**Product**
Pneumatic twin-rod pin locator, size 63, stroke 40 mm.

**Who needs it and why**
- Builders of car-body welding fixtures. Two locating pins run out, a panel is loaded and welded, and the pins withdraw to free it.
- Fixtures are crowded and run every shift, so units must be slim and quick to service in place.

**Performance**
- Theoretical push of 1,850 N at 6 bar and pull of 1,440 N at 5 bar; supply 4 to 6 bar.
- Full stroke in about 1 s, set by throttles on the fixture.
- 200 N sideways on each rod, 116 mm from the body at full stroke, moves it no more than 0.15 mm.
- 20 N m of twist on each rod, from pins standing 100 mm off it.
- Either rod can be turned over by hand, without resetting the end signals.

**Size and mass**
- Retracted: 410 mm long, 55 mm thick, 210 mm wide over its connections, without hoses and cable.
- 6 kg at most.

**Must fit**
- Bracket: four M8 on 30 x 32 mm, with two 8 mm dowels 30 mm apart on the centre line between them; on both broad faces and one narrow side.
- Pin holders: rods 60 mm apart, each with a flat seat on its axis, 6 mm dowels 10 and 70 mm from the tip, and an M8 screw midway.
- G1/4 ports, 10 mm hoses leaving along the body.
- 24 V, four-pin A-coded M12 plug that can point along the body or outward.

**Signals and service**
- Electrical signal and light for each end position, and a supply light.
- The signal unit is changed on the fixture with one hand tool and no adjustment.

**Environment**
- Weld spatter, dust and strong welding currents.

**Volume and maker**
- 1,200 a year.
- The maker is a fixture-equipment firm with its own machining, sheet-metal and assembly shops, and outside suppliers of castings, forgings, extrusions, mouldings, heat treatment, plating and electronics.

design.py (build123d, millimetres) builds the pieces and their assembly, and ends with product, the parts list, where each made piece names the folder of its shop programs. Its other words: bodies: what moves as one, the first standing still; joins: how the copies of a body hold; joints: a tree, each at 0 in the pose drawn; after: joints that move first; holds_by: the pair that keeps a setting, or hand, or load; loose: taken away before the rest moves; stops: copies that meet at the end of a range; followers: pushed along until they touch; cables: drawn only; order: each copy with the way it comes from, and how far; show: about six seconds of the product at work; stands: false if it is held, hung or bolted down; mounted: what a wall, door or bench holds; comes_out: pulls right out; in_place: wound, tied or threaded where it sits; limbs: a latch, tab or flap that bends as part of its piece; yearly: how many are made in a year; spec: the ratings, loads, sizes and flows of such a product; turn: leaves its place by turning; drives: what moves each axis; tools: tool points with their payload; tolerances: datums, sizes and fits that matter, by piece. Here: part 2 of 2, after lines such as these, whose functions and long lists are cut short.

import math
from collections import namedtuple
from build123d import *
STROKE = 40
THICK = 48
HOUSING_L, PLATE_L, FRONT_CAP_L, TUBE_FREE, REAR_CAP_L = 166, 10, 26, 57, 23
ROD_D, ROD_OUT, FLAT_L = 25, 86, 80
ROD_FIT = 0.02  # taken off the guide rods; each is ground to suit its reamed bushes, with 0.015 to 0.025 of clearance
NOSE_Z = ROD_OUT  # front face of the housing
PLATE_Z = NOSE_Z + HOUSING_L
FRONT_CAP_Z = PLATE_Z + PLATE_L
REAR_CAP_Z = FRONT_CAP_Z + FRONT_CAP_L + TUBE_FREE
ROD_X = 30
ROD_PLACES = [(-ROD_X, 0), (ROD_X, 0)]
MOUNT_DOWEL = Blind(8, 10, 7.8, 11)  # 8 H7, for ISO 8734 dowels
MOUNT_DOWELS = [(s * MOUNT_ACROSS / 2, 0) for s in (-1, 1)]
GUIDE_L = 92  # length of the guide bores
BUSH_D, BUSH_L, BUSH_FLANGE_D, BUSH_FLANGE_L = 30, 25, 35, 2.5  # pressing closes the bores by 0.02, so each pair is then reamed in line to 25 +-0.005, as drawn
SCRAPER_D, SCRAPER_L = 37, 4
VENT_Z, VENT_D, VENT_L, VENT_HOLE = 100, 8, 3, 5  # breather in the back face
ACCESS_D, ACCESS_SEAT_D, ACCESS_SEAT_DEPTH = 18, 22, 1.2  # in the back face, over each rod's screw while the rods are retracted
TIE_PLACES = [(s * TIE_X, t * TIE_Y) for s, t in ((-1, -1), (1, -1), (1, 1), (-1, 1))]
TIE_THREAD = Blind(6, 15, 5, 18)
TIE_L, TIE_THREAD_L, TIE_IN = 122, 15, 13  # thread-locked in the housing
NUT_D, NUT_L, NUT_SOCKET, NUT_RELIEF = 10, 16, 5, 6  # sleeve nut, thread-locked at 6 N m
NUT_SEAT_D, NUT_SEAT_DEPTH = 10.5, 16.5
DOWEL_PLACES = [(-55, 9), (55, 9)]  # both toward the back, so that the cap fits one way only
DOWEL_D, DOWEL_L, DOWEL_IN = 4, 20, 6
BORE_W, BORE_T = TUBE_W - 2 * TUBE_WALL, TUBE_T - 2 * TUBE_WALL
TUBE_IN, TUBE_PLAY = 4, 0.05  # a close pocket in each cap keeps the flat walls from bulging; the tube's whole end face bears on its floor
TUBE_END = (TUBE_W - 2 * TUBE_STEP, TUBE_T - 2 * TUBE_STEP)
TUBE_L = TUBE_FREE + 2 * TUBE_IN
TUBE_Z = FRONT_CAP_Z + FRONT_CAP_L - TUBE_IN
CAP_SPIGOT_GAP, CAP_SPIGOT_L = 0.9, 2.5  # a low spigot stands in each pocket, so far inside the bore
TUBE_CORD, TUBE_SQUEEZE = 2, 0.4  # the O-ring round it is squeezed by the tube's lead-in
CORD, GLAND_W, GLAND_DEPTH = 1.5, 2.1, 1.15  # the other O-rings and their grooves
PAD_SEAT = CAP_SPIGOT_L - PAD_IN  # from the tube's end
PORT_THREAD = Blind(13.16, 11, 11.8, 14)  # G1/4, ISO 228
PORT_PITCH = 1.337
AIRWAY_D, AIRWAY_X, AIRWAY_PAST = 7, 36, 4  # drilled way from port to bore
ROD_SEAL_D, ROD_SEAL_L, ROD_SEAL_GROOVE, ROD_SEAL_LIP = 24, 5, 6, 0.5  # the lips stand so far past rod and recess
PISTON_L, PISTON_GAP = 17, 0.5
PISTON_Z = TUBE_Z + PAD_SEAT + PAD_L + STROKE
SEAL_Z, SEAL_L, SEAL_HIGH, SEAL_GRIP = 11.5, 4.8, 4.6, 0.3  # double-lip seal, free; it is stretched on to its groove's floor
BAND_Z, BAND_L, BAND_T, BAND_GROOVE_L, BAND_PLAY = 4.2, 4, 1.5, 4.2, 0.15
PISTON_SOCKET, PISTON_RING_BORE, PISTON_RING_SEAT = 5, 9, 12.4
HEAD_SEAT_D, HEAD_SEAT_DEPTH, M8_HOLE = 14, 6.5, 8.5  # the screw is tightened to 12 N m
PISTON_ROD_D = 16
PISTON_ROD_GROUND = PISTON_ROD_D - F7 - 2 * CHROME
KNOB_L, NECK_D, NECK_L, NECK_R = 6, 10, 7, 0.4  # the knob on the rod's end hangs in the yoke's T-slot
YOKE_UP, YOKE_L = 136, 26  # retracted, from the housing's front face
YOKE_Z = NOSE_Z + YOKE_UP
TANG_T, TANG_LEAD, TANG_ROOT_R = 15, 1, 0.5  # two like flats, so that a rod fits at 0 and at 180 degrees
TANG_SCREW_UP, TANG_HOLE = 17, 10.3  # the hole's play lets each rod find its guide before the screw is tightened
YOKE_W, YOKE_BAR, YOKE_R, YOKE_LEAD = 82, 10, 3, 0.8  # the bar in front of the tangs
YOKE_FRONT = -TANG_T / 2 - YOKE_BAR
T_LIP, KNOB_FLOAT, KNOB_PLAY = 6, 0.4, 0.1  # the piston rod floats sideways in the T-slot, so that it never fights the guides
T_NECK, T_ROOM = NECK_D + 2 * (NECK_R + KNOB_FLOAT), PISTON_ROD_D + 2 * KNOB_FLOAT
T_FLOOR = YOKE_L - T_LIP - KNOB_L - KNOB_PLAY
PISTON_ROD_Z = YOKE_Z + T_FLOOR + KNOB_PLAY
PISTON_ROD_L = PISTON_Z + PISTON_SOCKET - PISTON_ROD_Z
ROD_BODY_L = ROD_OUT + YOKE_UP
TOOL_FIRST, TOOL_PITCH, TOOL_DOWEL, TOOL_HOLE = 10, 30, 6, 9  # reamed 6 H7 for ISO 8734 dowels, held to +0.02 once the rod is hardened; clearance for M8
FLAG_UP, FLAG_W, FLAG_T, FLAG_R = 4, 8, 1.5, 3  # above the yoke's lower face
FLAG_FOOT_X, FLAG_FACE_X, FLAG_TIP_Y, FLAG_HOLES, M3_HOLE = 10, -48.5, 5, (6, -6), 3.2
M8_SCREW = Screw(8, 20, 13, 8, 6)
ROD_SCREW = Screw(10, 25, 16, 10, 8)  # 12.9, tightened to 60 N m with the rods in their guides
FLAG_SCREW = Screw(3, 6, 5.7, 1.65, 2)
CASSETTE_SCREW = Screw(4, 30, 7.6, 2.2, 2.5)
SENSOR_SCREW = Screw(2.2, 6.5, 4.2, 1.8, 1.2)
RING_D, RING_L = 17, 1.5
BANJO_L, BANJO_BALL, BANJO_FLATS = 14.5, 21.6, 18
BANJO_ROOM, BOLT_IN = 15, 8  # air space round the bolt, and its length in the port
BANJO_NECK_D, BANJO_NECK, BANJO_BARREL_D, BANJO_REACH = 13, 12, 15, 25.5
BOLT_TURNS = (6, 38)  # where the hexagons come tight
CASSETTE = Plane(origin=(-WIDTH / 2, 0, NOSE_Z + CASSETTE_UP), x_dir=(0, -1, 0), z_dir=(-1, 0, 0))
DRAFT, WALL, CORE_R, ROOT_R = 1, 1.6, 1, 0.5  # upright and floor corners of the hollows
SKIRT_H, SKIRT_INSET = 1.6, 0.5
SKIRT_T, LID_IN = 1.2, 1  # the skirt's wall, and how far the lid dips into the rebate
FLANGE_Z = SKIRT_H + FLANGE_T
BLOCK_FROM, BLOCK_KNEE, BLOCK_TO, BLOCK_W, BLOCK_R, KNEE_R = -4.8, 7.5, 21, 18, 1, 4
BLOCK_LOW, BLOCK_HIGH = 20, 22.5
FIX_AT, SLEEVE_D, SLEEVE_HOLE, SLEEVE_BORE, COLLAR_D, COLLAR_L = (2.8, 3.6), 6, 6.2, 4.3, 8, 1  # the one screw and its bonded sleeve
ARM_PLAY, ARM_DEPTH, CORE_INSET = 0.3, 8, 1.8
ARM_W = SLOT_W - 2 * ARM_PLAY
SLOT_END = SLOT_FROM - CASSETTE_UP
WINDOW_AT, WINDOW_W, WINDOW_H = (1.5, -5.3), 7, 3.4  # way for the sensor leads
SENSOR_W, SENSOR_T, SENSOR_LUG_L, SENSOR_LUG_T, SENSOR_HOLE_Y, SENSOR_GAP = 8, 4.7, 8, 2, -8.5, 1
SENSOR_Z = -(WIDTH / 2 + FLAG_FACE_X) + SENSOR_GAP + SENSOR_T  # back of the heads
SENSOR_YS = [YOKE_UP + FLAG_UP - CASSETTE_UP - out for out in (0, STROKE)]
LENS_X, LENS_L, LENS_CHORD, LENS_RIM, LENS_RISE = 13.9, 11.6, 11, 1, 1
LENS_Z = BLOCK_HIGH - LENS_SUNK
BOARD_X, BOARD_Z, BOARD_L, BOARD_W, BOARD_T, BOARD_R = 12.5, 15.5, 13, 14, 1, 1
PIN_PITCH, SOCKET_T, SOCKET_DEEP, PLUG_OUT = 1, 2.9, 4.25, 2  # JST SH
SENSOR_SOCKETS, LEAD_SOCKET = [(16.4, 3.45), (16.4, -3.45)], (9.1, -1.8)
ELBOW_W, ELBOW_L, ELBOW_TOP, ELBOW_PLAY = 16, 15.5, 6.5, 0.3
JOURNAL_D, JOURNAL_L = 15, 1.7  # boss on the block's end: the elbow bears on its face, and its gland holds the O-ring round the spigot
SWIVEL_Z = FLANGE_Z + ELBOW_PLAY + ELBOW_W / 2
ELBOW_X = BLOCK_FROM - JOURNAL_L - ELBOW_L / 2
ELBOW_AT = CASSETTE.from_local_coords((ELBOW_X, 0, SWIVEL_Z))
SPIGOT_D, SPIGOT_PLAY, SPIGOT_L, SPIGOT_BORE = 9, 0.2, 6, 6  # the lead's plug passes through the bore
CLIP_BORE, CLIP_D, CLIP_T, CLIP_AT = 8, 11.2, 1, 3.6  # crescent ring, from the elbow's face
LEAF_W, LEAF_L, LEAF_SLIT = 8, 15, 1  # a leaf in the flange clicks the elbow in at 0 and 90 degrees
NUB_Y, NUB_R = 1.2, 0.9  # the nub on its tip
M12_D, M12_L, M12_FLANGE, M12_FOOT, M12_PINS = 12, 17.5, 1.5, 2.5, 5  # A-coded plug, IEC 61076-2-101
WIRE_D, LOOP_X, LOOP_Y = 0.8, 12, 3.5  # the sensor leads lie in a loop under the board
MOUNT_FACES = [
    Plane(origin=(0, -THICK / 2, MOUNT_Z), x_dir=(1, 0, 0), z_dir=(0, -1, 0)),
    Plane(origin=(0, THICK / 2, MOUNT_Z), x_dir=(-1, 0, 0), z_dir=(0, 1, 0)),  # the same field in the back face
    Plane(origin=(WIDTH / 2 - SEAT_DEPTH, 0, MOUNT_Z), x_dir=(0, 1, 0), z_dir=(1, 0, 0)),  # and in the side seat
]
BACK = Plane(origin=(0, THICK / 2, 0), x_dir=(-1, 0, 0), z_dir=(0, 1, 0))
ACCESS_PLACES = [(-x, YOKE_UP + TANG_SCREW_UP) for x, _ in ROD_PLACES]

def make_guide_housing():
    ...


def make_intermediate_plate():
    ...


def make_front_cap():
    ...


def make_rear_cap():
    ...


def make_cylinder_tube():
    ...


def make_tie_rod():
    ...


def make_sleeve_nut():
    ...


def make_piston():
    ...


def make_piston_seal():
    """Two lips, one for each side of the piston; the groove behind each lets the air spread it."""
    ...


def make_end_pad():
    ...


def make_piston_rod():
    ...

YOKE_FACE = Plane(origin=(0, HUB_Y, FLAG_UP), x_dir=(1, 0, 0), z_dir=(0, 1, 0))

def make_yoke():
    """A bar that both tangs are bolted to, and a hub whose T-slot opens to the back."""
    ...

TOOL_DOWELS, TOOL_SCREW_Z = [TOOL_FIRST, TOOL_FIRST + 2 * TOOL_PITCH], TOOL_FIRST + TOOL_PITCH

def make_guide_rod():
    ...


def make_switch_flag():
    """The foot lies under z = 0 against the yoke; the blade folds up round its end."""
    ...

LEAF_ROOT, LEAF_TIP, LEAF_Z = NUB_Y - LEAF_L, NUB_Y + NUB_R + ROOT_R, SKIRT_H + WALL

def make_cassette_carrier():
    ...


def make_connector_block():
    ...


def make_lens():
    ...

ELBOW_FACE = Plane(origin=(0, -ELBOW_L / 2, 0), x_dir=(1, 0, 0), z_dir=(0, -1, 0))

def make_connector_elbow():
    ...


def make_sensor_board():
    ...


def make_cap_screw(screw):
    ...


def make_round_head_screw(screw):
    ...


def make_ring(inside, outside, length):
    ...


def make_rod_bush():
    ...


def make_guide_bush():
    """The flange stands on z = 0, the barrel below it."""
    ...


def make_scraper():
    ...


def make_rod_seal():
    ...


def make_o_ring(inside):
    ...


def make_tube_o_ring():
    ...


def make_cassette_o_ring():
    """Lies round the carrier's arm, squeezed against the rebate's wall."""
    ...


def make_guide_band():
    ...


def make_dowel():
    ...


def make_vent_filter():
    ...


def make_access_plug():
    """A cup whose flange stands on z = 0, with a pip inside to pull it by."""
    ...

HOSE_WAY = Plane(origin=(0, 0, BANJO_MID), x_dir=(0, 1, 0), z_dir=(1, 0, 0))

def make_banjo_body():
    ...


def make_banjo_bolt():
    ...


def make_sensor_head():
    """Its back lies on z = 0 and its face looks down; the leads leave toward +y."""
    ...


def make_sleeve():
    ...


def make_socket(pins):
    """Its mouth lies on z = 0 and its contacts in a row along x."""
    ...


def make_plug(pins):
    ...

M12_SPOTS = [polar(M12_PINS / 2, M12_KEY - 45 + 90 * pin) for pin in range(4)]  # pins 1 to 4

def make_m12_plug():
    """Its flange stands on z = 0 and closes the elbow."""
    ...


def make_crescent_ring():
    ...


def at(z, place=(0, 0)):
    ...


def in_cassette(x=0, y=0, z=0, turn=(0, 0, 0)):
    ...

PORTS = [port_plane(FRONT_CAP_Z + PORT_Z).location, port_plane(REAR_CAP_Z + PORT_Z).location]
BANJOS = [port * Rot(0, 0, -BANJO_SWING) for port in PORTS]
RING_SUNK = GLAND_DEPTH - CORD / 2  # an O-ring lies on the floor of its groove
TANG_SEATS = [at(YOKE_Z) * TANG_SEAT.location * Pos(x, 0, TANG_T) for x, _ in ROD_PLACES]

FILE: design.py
BUNG_SEATS = [at(NOSE_Z) * BACK.location * Pos(*place, -ACCESS_SEAT_DEPTH) for place in ACCESS_PLACES]
SENSOR_MOUTHS = [in_cassette(x, y, BOARD_Z - SOCKET_DEEP, (180, 0, 90)) for x, y in SENSOR_SOCKETS]
LEAD_MOUTH = CASSETTE.location * Plane(origin=(LEAD_SOCKET[0] - SOCKET_DEEP / 2, LEAD_SOCKET[1], BOARD_Z - SOCKET_T / 2), x_dir=(0, 1, 0), z_dir=(-1, 0, 0)).location
ELBOW = Location(ELBOW_AT)
FLIP = Rot(180, 0, 0)

if __name__ == "__main__":
    guide_rod, tie_rod, sleeve_nut, end_pad = make_guide_rod(), make_tie_rod(), make_sleeve_nut(), make_end_pad()
    guide_bush, scraper, dowel, tube_o_ring, access_plug = make_guide_bush(), make_scraper(), make_dowel(), make_tube_o_ring(), make_access_plug()
    sensor_head, sensor_socket, sensor_plug = make_sensor_head(), make_socket(3), make_plug(3)
    banjo_body, banjo_bolt, sealing_ring = make_banjo_body(), make_banjo_bolt(), make_ring(PORT_THREAD.d + 0.1, RING_D, RING_L)
    rod_screw, flag_screw, sensor_screw = make_cap_screw(ROD_SCREW), make_round_head_screw(FLAG_SCREW), make_round_head_screw(SENSOR_SCREW)
    nose, flag_seat = at(NOSE_Z), at(YOKE_Z) * YOKE_FACE.location
    assembly = Compound(children=[
        nose * make_guide_housing(),  # Guide housing-1
        *[at(NOSE_Z + SCRAPER_L + BUSH_FLANGE_L, place) * FLIP * guide_bush for place in ROD_PLACES],  # Guide bush
        *[at(NOSE_Z + GUIDE_L, place) * guide_bush for place in ROD_PLACES],  # Guide bush
        *[at(NOSE_Z, place) * scraper for place in ROD_PLACES],  # Scraper
        nose * BACK.location * Pos(0, VENT_Z) * make_vent_filter(),  # Vent filter-1
        *[seat * access_plug for seat in BUNG_SEATS],  # Access plug
        *[at(PLATE_Z - DOWEL_IN, place) * dowel for place in DOWEL_PLACES],  # Stack dowel
        at(PLATE_Z) * make_intermediate_plate(),  # Intermediate plate-1
        at(FRONT_CAP_Z) * make_front_cap(),  # Front cap-1
        at(FRONT_CAP_Z) * make_rod_seal(),  # Rod seal-1
        at(FRONT_CAP_Z + ROD_SEAL_GROOVE) * make_rod_bush(),  # Rod bush-1
        at(TUBE_Z) * make_cylinder_tube(),  # Cylinder tube-1
        *[at(z) * tube_o_ring for z in (TUBE_Z + TUBE_CORD / 2, TUBE_Z + TUBE_L - TUBE_CORD / 2)],  # Tube O-ring
        *[place * end_pad for place in (at(TUBE_Z + PAD_SEAT), at(TUBE_Z + TUBE_L - PAD_SEAT) * FLIP)],  # End pad
        at(REAR_CAP_Z) * make_rear_cap(),  # Rear cap-1
        *[at(PLATE_Z - TIE_IN, place) * tie_rod for place in TIE_PLACES],  # Tie rod
        *[at(REAR_CAP_Z + REAR_CAP_L - NUT_SEAT_DEPTH, place) * sleeve_nut for place in TIE_PLACES],  # Sleeve nut
        *[banjo * banjo_body for banjo in BANJOS],  # Banjo body
        *[port * Rot(0, 0, turn) * banjo_bolt for port, turn in zip(PORTS, BOLT_TURNS)],  # Banjo bolt
        *[port * at(z) * sealing_ring for port in PORTS for z in (0, RING_L + BANJO_L)],  # Sealing ring
        at(PISTON_Z) * make_piston(),  # Piston-1
        at(PISTON_Z + SEAL_Z) * make_piston_seal(),  # Piston seal-1
        at(PISTON_Z + BAND_Z) * make_guide_band(),  # Guide band-1
        at(PISTON_Z + PISTON_SOCKET + RING_SUNK) * make_o_ring(PISTON_RING_BORE),  # Piston O-ring-1
        at(PISTON_Z + PISTON_L - HEAD_SEAT_DEPTH) * make_cap_screw(M8_SCREW),  # Piston screw, thread lock-1
        at(PISTON_ROD_Z) * make_piston_rod(),  # Piston rod-1
        at(YOKE_Z) * make_yoke(),  # Yoke-1
        flag_seat * FLIP * make_switch_flag(),  # Switch flag-1
        *[flag_seat * Pos(x, 0, FLAG_T) * flag_screw for x in FLAG_HOLES],  # Flag screw, thread lock
        *[at(NOSE_Z - ROD_OUT, place) * guide_rod for place in ROD_PLACES],  # Guide rod
        *[seat * rod_screw for seat in TANG_SEATS],  # Rod screw, thread lock
        in_cassette() * make_cassette_carrier(),  # Cassette carrier-1
        in_cassette(z=-LID_IN - CORD / 2) * make_cassette_o_ring(),  # Cassette O-ring-1
        *[in_cassette(0, y, SENSOR_Z) * sensor_head for y in SENSOR_YS],  # Inductive sensor
        *[in_cassette(0, y + SENSOR_HOLE_Y, SENSOR_Z - SENSOR_LUG_T) * FLIP * sensor_screw for y in SENSOR_YS],  # Sensor screw
        in_cassette() * make_connector_block(),  # Connector block-1
        in_cassette(LENS_X, 0, LENS_Z) * make_lens(),  # LED lens-1
        in_cassette(BOARD_X, 0, BOARD_Z) * make_sensor_board(),  # Sensor board-1
        *[mouth * sensor_socket for mouth in SENSOR_MOUTHS],  # Sensor socket
        *[mouth * sensor_plug for mouth in SENSOR_MOUTHS],  # Sensor plug
        LEAD_MOUTH * make_socket(4),  # Lead socket-1
        LEAD_MOUTH * make_plug(4),  # Lead plug-1
        ELBOW * make_connector_elbow(),  # Connector elbow-1
        ELBOW * ELBOW_FACE.offset(GLAND_W / 2).location * make_o_ring(SPIGOT_D),  # Swivel O-ring-1
        ELBOW * ELBOW_FACE.offset(CLIP_AT).location * Rot(0, 0, 180) * make_crescent_ring(),  # Swivel clip-1
        ELBOW * at(ELBOW_TOP) * make_m12_plug(),  # M12 plug-1
        in_cassette(*FIX_AT) * make_sleeve(),  # Screw sleeve-1
        in_cassette(*FIX_AT, BLOCK_LOW + COLLAR_L) * make_round_head_screw(CASSETTE_SCREW),  # Cassette screw-1
    ])


# ---- The product
def copies(name, count):
    return [f"{name}-{k + 1}" for k in range(count)]


def thread(male, d, pitch, z0, z1, place=(0, 0)):
    return {"male": male, "d": d, "pitch": pitch, "from": [*place, z0], "to": [*place, z1]}


def made(folder, material, finish, **more):
    return {"folder": folder, "material": material, "finish": finish, **more}


def bought(name, material, finish, grams, **more):
    return {"bought": name, "material": material, "finish": finish, "grams": grams, **more}


def put(names, way=None, travel=30):
    step = {"put": [names] if isinstance(names, str) else names}
    return {**step, "from": way, "travel": travel} if way else step


def in_mount_dowel(face, place):
    return list(face.from_local_coords((*place, -MOUNT_DOWEL.depth / 2)))


def way_point(point, heading, body="frame"):
    """A point of a wire and its heading, from the cassette's frame."""
    place = CASSETTE.from_local_coords(point)
    return [body, list(place), list(CASSETTE.from_local_coords(heading) - CASSETTE.origin)]


def sensor_wire(head, core):
    """From a sensor head up the carrier, through the flange's window and, with a loop that lets the block be turned up to plug it, into the board's socket."""
    k, lead_z = core - 1, SENSOR_Z - 1
    socket_x, socket_y = SENSOR_SOCKETS[head]
    side = math.copysign(1, socket_y)
    start = way_point((k * PIN_PITCH, SENSOR_YS[head] + SENSOR_W / 2, lead_z), (0, 1, 0))
    lane = (ARM_W / 2 - WALL + SENSOR_W / 2) / 2
    past_upper_head = [way_point((lane, SENSOR_YS[0] + y, -4.5 + k), (0, 1, 0)) for y in (-14, 1)] if head else []
    window = way_point((WINDOW_AT[0] + k * PIN_PITCH + head, WINDOW_AT[1] + head - 0.5, FLANGE_Z - 1.5), (0.2, 0, 1))
    loop = way_point((LOOP_X + k * PIN_PITCH, -side * LOOP_Y, FLANGE_Z + 2 + 2 * head), (1, side, 0))
    plug = way_point((socket_x, socket_y + k * PIN_PITCH, BOARD_Z - SOCKET_DEEP - PLUG_OUT), (0, 0, 1))
    return [start, *past_upper_head, window, loop, plug]


def plug_wire(pin):
    """From the M12 plug through the hollow spigot into the board's socket; its slack lies in the elbow."""
    spot, k, face = M12_SPOTS[pin], pin - 1.5, BLOCK_FROM - JOURNAL_L
    start = ["elbow", list(ELBOW_AT + Vector(*spot, ELBOW_TOP - M12_FOOT)), [0, 0, -1]]
    slack = way_point((ELBOW_X + 1, -3, SWIVEL_Z + k * PIN_PITCH), (1, 0, 0), "elbow")
    inside = way_point((face - WALL, 0, SWIVEL_Z + k * PIN_PITCH), (1, 0, 0), "elbow")
    mouth = way_point((face + SPIGOT_L, k * PIN_PITCH - 0.8, SWIVEL_Z + 0.4), (1, -0.2, 0.2))
    plug = way_point((LEAD_SOCKET[0] - SOCKET_DEEP / 2 - PLUG_OUT, LEAD_SOCKET[1] + k * PIN_PITCH, BOARD_Z - SOCKET_T / 2), (1, 0, 0))
    return [start, slack, inside, mouth, plug]


X, Y, Z, MINUS_X, MINUS_Y, MINUS_Z = [1, 0, 0], [0, 1, 0], [0, 0, 1], [-1, 0, 0], [0, -1, 0], [0, 0, -1]
SIDES = ("left", "right")
PISTON_AREA = (BORE_W - BORE_T) * BORE_T + math.pi * BORE_T ** 2 / 4
TOOL_Z = NOSE_Z - ROD_OUT + TOOL_FIRST
BANJO = "banjo fitting G1/4, push-in for 10 mm hose, 10 bar"
ROD_SCREW_PITCH = 1.5
SCREW_OUT, ROD_DRAWN = 360 * math.ceil(ROD_SCREW.length / ROD_SCREW_PITCH), YOKE_L + 1  # degrees until a screw leaves its tang; mm until the tang clears the yoke
# The lead's plug, from its socket outward: off the socket, on to the spigot's axis, through the spigot, up out of the elbow
LEAD_PATH = [[0, SOCKET_DEEP, 0], [BOARD_Z - SOCKET_T / 2 - SWIVEL_Z, 0, -LEAD_SOCKET[1]], [0, ELBOW_L + 2, 0], [0, 0, ELBOW_L]]
ALUMINIUM, BLACK, DULL_NICKEL = "aluminium 6061-T6", "black plastic", "#7f7a6e nickel"
MOUTHS = [list((banjo * HOSE_WAY.offset(BANJO_REACH - 2).location).position) for banjo in BANJOS]

product = {
    "name": "Twin-rod pneumatic pin locator, size 63, stroke 40",
    "yearly": 1200,  # an estimate
    "pieces": {
        "Guide housing": made("guide_housing", ALUMINIUM, "aluminium", threads=[thread(False, TIE_THREAD.d, 1, HOUSING_L, HOUSING_L - TIE_THREAD.depth, place) for place in TIE_PLACES]),
        "Intermediate plate": made("intermediate_plate", ALUMINIUM, "#8f8f8c anodised aluminium"),
        "Front cap": made("front_cap", ALUMINIUM, "aluminium"),
        "Rear cap": made("rear_cap", ALUMINIUM, "aluminium"),
        "Cylinder tube": made("cylinder_tube", "aluminium 6063-T6", "#bdbab1 anodised aluminium"),
        "Tie rod": made("tie_rod", "bolt steel 23MnB4", "zinc steel", threads=[thread(True, TIE_THREAD.d, 1, 0, TIE_THREAD_L), thread(True, TIE_THREAD.d, 1, TIE_L, TIE_L - TIE_THREAD_L)]),
        "Sleeve nut": made("sleeve_nut", "free-cutting steel 11SMnPb30", "zinc steel", threads=[thread(False, TIE_THREAD.d, 1, 0, NUT_L - NUT_RELIEF)]),
        "Piston": made("piston", ALUMINIUM, "aluminium"),
        "Piston seal": made("piston_seal", "rubber NBR", "black rubber"),
        "End pad": made("end_pad", "TPU", "#c9a23a plastic"),
        "Piston rod": made("piston_rod", "steel C45", "chrome"),
        "Yoke": made("yoke", "steel C45", "blackened steel"),
        "Guide rod": made("guide_rod", "alloy steel 42CrMo4", "blackened steel"),
        "Switch flag": made("switch_flag", "steel DC01", "zinc steel"),
        "Cassette carrier": made("cassette_carrier", "PBT-GF30", "dark grey plastic"),
        "Connector block": made("connector_block", "PBT-GF30", BLACK),
        "Connector elbow": made("connector_elbow", "PBT-GF30", BLACK),
        "LED lens": made("led_lens", "PC", "clear"),
        "Sensor board": made("sensor_board", "FR4", "green"),
        "Guide bush": bought("flanged bronze and graphite bush 25 x 30 x 25, flange 35 x 2.5, self-lubricating", "bronze", "bronze", 48),
        "Scraper": bought("metal scraper ring 25 x 37 x 4", "brass", "brass", 16),
        "Vent filter": bought("sintered bronze vent filter disc 8 x 3", "sintered bronze", "bronze", 0.8),
        "Stack dowel": bought("hardened dowel pin 4 m6 x 20, steel, ISO 8734", "hardened steel, 60 HRC", "ground steel", 2),
        "Rod seal": bought("rod seal 16 x 24 x 5, polyurethane u-cup", "polyurethane rubber, 93 shore a", "blue", 1.2),
        "Rod bush": bought("sintered bronze bush 16 x 20 x 12", "sintered bronze SINT-A50, oil-soaked", "bronze", 9),
        "Tube O-ring": bought("O-ring 70 x 2, NBR 70", "rubber NBR", "black rubber", 0.9),
        "Cassette O-ring": bought("O-ring 49 x 1.5, NBR 70", "rubber NBR", "black rubber", 0.35),
        "Piston O-ring": {"bought": "ORING 9x1.5", "material": "rubber NBR"},
        "Swivel O-ring": {"bought": "ORING 9x1.5", "material": "rubber NBR"},
        "Guide band": bought("piston guide strip 4 x 1.5, filled PTFE, cut to length", "PTFE", "#6b4a2f plastic", 4, flexible=True),
        "Banjo body": bought(BANJO, "brass", DULL_NICKEL, 31),
        "Banjo bolt": bought(BANJO, "brass", DULL_NICKEL, 35, threads=[thread(True, PORT_THREAD.d, PORT_PITCH, -BOLT_IN, RING_L + 2)]),
        "Sealing ring": bought("flat sealing ring G1/4, 13.3 x 17 x 1.5, aluminium", "aluminium", "aluminium", 0.4),
        "Access plug": bought("flanged blanking plug for an 18 mm hole, NBR 70", "rubber NBR", "black rubber", 1.1),
        "Piston screw, thread lock": {"bought": "ISO4762 M8x20"},
        "Rod screw, thread lock": {"bought": "ISO4762 M10x25"},
        "Flag screw, thread lock": {"bought": "ISO7380 M3x6"},
        "Cassette screw": {"bought": "ISO7380 M4x30"},
        "Sensor screw": {"bought": "TAPPING 2.2x6.5"},
        "Swivel clip": bought("crescent retaining clip for a 9 mm shaft, groove 8 x 1.05, spring steel", "spring steel", "blackened steel", 0.3, flexible=True),
        "Screw sleeve": bought("flanged compression limiter 4.3 x 6 x 20, steel", "steel", "zinc steel", 2.4),
        "Inductive sensor": bought("inductive proximity switch 8 x 16 x 4.7, PNP NO, 10-30 V, 100 mA, range 2 mm, short-circuit-proof", "PBT", "#d9b310 plastic", 1.5),
        "Sensor socket": bought("JST SH socket BM03B-SRSS-TB, 3 pins, 50 V, 1 A", "PA9T", "white plastic", 0.1),
        "Sensor plug": bought("JST SH plug SHR-03V-S, 3 pins, 50 V, 1 A", "PBT", "white plastic", 0.05),
        "Lead socket": bought("JST SH socket SM04B-SRSS-TB, 4 pins, 50 V, 1 A", "PA9T", "white plastic", 0.1),
        "Lead plug": bought("JST SH plug SHR-04V-S, 4 pins, 50 V, 1 A", "PBT", "white plastic", 0.05),
        "M12 plug": bought("circular connector M12 A, 4 pins, male, square flange, with four leads, 250 V, 4 A", "PBT", "dark grey plastic", 4),
    },
    "bodies": {
        "frame": ["Guide housing-1"],
        "slide": ["Yoke-1", "Piston rod-1", "Piston-1", "Piston seal-1", "Guide band-1", "Piston O-ring-1", "Piston screw, thread lock-1", "Switch flag-1",
                  *copies("Flag screw, thread lock", 2)],
        **{f"{side} {body}": [f"{piece}-{k}"] for k, side in enumerate(SIDES, 1) for body, piece in (("rod", "Guide rod"), ("screw", "Rod screw, thread lock"), ("plug", "Access plug"))},
        "elbow": ["Connector elbow-1", "M12 plug-1", "Swivel clip-1"],
    },
    "joins": [
        *[[copy, "Guide housing-1", "press"] for copy in (*copies("Guide bush", 4), *copies("Scraper", 2), *copies("Stack dowel", 2), "Vent filter-1")],
        ["Rod bush-1", "Front cap-1", "press"], ["End pad-1", "Front cap-1", "snap"], ["End pad-2", "Rear cap-1", "snap"],
        # The cassette is sealed for life with epoxy and is changed as a whole: the block is bonded on its rim and in its cradle, the M12 plug on its flange and foot.
        ["Connector block-1", "Cassette carrier-1", "glue"], ["Screw sleeve-1", "Cassette carrier-1", "glue"], ["Screw sleeve-1", "Connector block-1", "glue"],
        ["LED lens-1", "Connector block-1", "glue"], ["Sensor board-1", "Connector block-1", "glue"], ["M12 plug-1", "Connector elbow-1", "glue"],
        *[[socket, "Sensor board-1", "solder"] for socket in (*copies("Sensor socket", 2), "Lead socket-1")],
        *[[f"Sensor plug-{k}", f"Sensor socket-{k}", "press"] for k in (1, 2)], ["Lead plug-1", "Lead socket-1", "press"],
    ],
    "joints": [
        {"name": "stroke", "type": "slide", "on": "frame", "moves": "slide", "at": [0, 0, YOKE_Z], "axis": MINUS_Z, "range": [0, STROKE]},
        # Set-up only: a rod's screw can be reached only while it is retracted. With plug and screw out, the rod is drawn forward, turned over, pushed home and bolted again.
        *[joint for k, (side, (x, _), bung, seat) in enumerate(zip(SIDES, ROD_PLACES, BUNG_SEATS, TANG_SEATS), 1) for joint in (
            {"name": f"{side} plug", "type": "slide", "on": "frame", "moves": f"{side} plug", "at": list(bung.position), "axis": Y, "range": [0, 2 * ROD_SCREW.length], "loose": True},
            {"name": f"{side} screw", "type": "screw", "on": "slide", "moves": f"{side} screw", "at": list(seat.position), "axis": Y, "pitch": ROD_SCREW_PITCH, "range": [0, SCREW_OUT], "comes_out": True},
            {"name": f"{side} index", "type": "turn-slide", "on": "slide", "moves": f"{side} rod", "at": [x, 0, YOKE_Z], "axis": MINUS_Z, "range": {"slide": [0, ROD_DRAWN], "turn": [0, 180]},
             "after": {f"{side} screw": SCREW_OUT, f"{side} index.slide": ROD_DRAWN}, "comes_out": True, "holds_by": [f"Rod screw, thread lock-{k}", f"Guide rod-{k}"]})],
        {"name": "plug swivel", "type": "hinge", "on": "frame", "moves": "elbow", "at": list(ELBOW_AT), "axis": MINUS_Y, "range": [0, 90], "holds_by": ["Cassette carrier-1", "Connector elbow-1"]},
    ],
    "limbs": [{"name": "plug detent", "of": "Cassette carrier-1", "at": list(CASSETTE.from_local_coords((ELBOW_X, LEAF_ROOT, SKIRT_H + WALL / 2))), "axis": Y, "range": [0, 4],
               "box": [[ELBOW_X - (LEAF_W + LEAF_SLIT) / 2, LEAF_ROOT, SKIRT_H - 0.1], [ELBOW_X + (LEAF_W + LEAF_SLIT) / 2, LEAF_TIP + LEAF_SLIT / 2, LEAF_Z + NUB_R + 0.1]]}],
    "stops": [
        {"joint": "stroke", "at": 0, "between": ["Piston-1", "End pad-2"]},
        {"joint": "stroke", "at": STROKE, "between": ["Piston-1", "End pad-1"]},
        *[{"joint": f"{side} index.slide", "at": 0, "between": [f"Guide rod-{k}", "Yoke-1"]} for k, side in enumerate(SIDES, 1)],
        # With its play the elbow meets the flange two or three degrees past each end
        *[{"joint": "plug swivel", "at": angle, "between": ["Connector elbow-1", "Cassette carrier-1"]} for angle in (0, 90)],
    ],
    "followers": [{"joint": "plug detent", "between": ["plug detent", "Connector elbow-1"], "toward": -1}],
    # Rated: the pull at 5 bar. Peak: the push at 6 bar. The speed is the usual setting of the fixture's throttles.
    "drives": [{"joint": "stroke", "by": ["Cylinder tube-1", "Piston-1"], "rated": round(0.5 * (PISTON_AREA - math.pi * PISTON_ROD_D ** 2 / 4)), "peak": round(0.6 * PISTON_AREA), "speed": 40, "brake": False}],
    "tools": [{"on": f"Guide rod-{k}", "at": [x, 0, TOOL_Z], "payload_kg": 20} for k, (x, _) in enumerate(ROD_PLACES, 1)],
    # Air, 4 to 6 bar from the fixture's 5/2 valve: the rear banjo extends, the front one retracts. The cell's dump valve is the stop.
    # One rail, 24 V (10 to 30 V), 32 mA and up to 100 mA an output, from the fixture's controller, which holds the fuse: M12 pin 1 brown, pin 3 blue, to J1 of the board.
    # Inductive sensor-1 (retracted): three wires to J2, yellow LED, out on pin 4 black.
    # Inductive sensor-2 (extended): three wires to J3, red LED, out on pin 2 white. The green LED shows the supply.
    "cables": [
        *[{"d": WIRE_D, "finish": f"{colour} plastic", "through": sensor_wire(head, core)} for head in (0, 1) for core, colour in enumerate(("brown", "black", "blue"))],
        *[{"d": WIRE_D, "finish": f"{colour} plastic", "through": plug_wire(pin)} for pin, colour in enumerate(("brown", "white", "blue", "black"))],
    ],
    "order": [
        put("Guide housing-1"),
        put(["Guide bush-1", "Guide bush-2"], MINUS_Z, 35), put(["Guide bush-3", "Guide bush-4"], Z, 105),
        # The guide bushes are reamed in line and washed before the scrapers go in. The rods then rest on their tips until they are bolted.
        put(copies("Scraper", 2), MINUS_Z, 10), put("Vent filter-1", Y, 10), put(copies("Stack dowel", 2), Z, 10), put(copies("Guide rod", 2), Z, 260),
        {"group": "piston", "steps": [put("Piston-1"), put("Piston O-ring-1", MINUS_Z, 10), put("Piston seal-1", Z, 15), {"put": ["Guide band-1"], "in_place": "wound"}]},
        {"group": "yoke", "steps": [put("Yoke-1"), put("Switch flag-1", Y, 25), put(copies("Flag screw, thread lock", 2), Y, 10)]},
        # The piston rod is held on its spanner flats while the piston screw is tightened; it can turn in the yoke, so the tube squares the piston.
        {"group": "drive", "steps": [
            put("Front cap-1"), put("Rod bush-1", MINUS_Z, 25), put("Rod seal-1", MINUS_Z, 10), put(["End pad-1", "Tube O-ring-1"], Z, 10),
            put("Piston rod-1", MINUS_Z, 80), put("@piston", Z, 15), put("Piston screw, thread lock-1", Z, 35), put("Intermediate plate-1", MINUS_Z, 35), put("@yoke", MINUS_Y, 30)]},
        put("@drive", Z, 45), put(copies("Rod screw, thread lock", 2), Y, 45), put(copies("Access plug", 2), Y, 10),
        put("Cylinder tube-1", Z, 70), put(copies("Tie rod", 4), Z, 115),
        {"group": "rear cap", "steps": [put("Rear cap-1"), put(["End pad-2", "Tube O-ring-2"], MINUS_Z, 10)]},
        put("@rear cap", Z, 25), put(copies("Sleeve nut", 4), Z, 20),
        *[step for k in (1, 2) for step in (
            {"group": f"banjo {k}", "steps": [put(f"Banjo bolt-{k}"), put(f"Sealing ring-{2 * k}", MINUS_X), put(f"Banjo body-{k}", MINUS_X), put(f"Sealing ring-{2 * k - 1}", MINUS_X, 15)]},
            put(f"@banjo {k}", X, 15))],
        # All leads come with their plugs on. The M12 plug's lead goes through the spigot; the sensors' leads come up through the flange's window and are plugged before the block is set down.
        {"group": "carrier", "steps": [put("Cassette carrier-1"), put(copies("Inductive sensor", 2), X, 10), put(copies("Sensor screw", 2), X, 10)]},
        {"group": "board", "steps": [put("Sensor board-1"), put([*copies("Sensor socket", 2), "Lead socket-1"], X, 10)]},
        {"group": "block", "steps": [
            put("Connector block-1"), put("LED lens-1", MINUS_X, 10), put("Swivel O-ring-1", Y, 10), put("Connector elbow-1", Y, 10), put("Swivel clip-1", X, 20), put("@board", X, 20),
            {"put": ["Lead plug-1"], "path": LEAD_PATH}, put("M12 plug-1", Z, 10), put(copies("Sensor plug", 2), X, 15)]},
        {"group": "cassette", "steps": [put("@carrier"), put("@block", MINUS_X, 15), put("Screw sleeve-1", MINUS_X, 25), put("Cassette O-ring-1", X, 15)]},
        # The cassette goes in toe first and is swung down.
        {**put("@cassette", MINUS_X, 20), "turn": {"at": list(CASSETTE.from_local_coords((0, SLOT_END - ARM_PLAY, -LID_IN / 2))), "axis": MINUS_Y, "angle": 16}},
        put("Cassette screw-1", MINUS_X, 35),
    ],
    "show": [
        {"move": {"stroke": STROKE}, "seconds": 1}, {"light": True, "seconds": 0.3}, {"move": {"stroke": 0}, "seconds": 1},
        *[{"move": {f"{side} {joint}": to for side in SIDES}, "seconds": seconds} for joint, to, seconds in (
            ("plug", 2 * ROD_SCREW.length, 0.2), ("screw", SCREW_OUT, 0.3), ("index.slide", ROD_DRAWN, 0.3), ("index.turn", 180, 0.7), ("index.slide", 0, 0.3), ("screw", 0, 0.3), ("plug", 0, 0.2))],
        {"move": {"stroke": STROKE, "plug swivel": 90}, "seconds": 1}, {"move": {"stroke": 0}, "seconds": 1},
    ],

    "tolerances": {
        "Guide housing": {
            "general": "ISO 2768-mK",
            "datums": [[0, -THICK / 2, GUIDE_L], *(in_mount_dowel(MOUNT_FACES[0], place) for place in MOUNT_DOWELS)],
            "features": [
                *[{"at": in_mount_dowel(face, place), "size": "H7", "position": 0.04} for face in MOUNT_FACES for place in MOUNT_DOWELS],
                *[{"at": [*place, GUIDE_L / 2], "size": "H7", "position": 0.04, "ra": 0.8} for place in ROD_PLACES],
            ],
        },
        "Guide rod": {
            "general": "ISO 2768-mK",
            "datums": [[0, (ROD_D - ROD_FIT) / 2, ROD_BODY_L / 2], [ROD_D / 4, 0, TOOL_SCREW_Z + TOOL_PITCH / 2], [0, ROD_D / 4, TOOL_FIRST]],
            "features": [{"at": [0, (ROD_D - ROD_FIT) / 2, ROD_BODY_L / 2], "size": "js6", "ra": 0.4}, *[{"at": [0, ROD_D / 4, z], "size": [0, 0.02], "position": 0.04} for z in TOOL_DOWELS],
                         *[{"at": [0, side * TANG_T / 2, ROD_BODY_L + TANG_SCREW_UP / 3], "place": 0.01} for side in (-1, 1)]],
        },
        "Yoke": {
            "general": "ISO 2768-fH",
            "datums": [[ROD_X, -TANG_T / 2, TANG_SCREW_UP / 3], [0, YOKE_FRONT + YOKE_BAR / 2, YOKE_L], [ROD_X, YOKE_FRONT + YOKE_BAR / 2, TANG_SCREW_UP]],
            "features": [{"at": [-ROD_X, -TANG_T / 2, TANG_SCREW_UP / 3], "place": 0.02}, *[{"at": [(T_NECK + T_ROOM) / 4, 0, z], "place": 0.02} for z in (T_FLOOR, YOKE_L - T_LIP)]],
        },
        "Piston rod": {
            "general": "ISO 2768-mK",
            "datums": [[0, PISTON_ROD_GROUND / 2, PISTON_ROD_L / 2], [0, 0, 0]],
            "features": [{"at": [(NECK_D + PISTON_ROD_D) / 4, 0, KNOB_L], "place": 0.02}],
        },
        "Cylinder tube": {
            "general": "ISO 2768-mK",
            "datums": [[0, TUBE_END[1] / 2 - 1, 0], [0, BORE_T / 2, TUBE_L / 2], [BORE_W / 2, 0, TUBE_L / 2]],
            "features": [{"at": [0, side * TUBE_END[1] / 2, z], "place": 0.04} for side in (-1, 1) for z in (TUBE_IN / 2, TUBE_L - TUBE_IN / 2)],
        },
    },
    "stands": False,
    "mounted": ["Guide housing-1"],
    "spec": {
        "grams": 5400,
        "volts": 24,
        "mates": [["Front cap-1", "G1/4"], ["Rear cap-1", "G1/4"], ["Guide housing-1", "M8"]],
        "loads": [
            *[{"on": f"Guide rod-{k}", "newtons": 200, "way": Y, "at": [x, 0, TOOL_Z]} for k, (x, _) in enumerate(ROD_PLACES, 1)],
            *[{"joint": f"{side} index.turn", "newton_metres": 20} for side in SIDES],  # the same 200 N on a pin 100 mm off the rod
            {"in": "Cylinder tube-1", "bar": 6},
        ],
        "flows": [
            {"of": "air", "bar": 6, "in": MOUTHS[0], "out": [AIRWAY_X, 0, TUBE_Z + CAP_SPIGOT_L + 0.7], "bore": 4},
            {"of": "air", "bar": 6, "in": MOUTHS[1], "out": [AIRWAY_X, 0, TUBE_Z + TUBE_L - CAP_SPIGOT_L - 0.7], "bore": 4},
        ],
    },
}
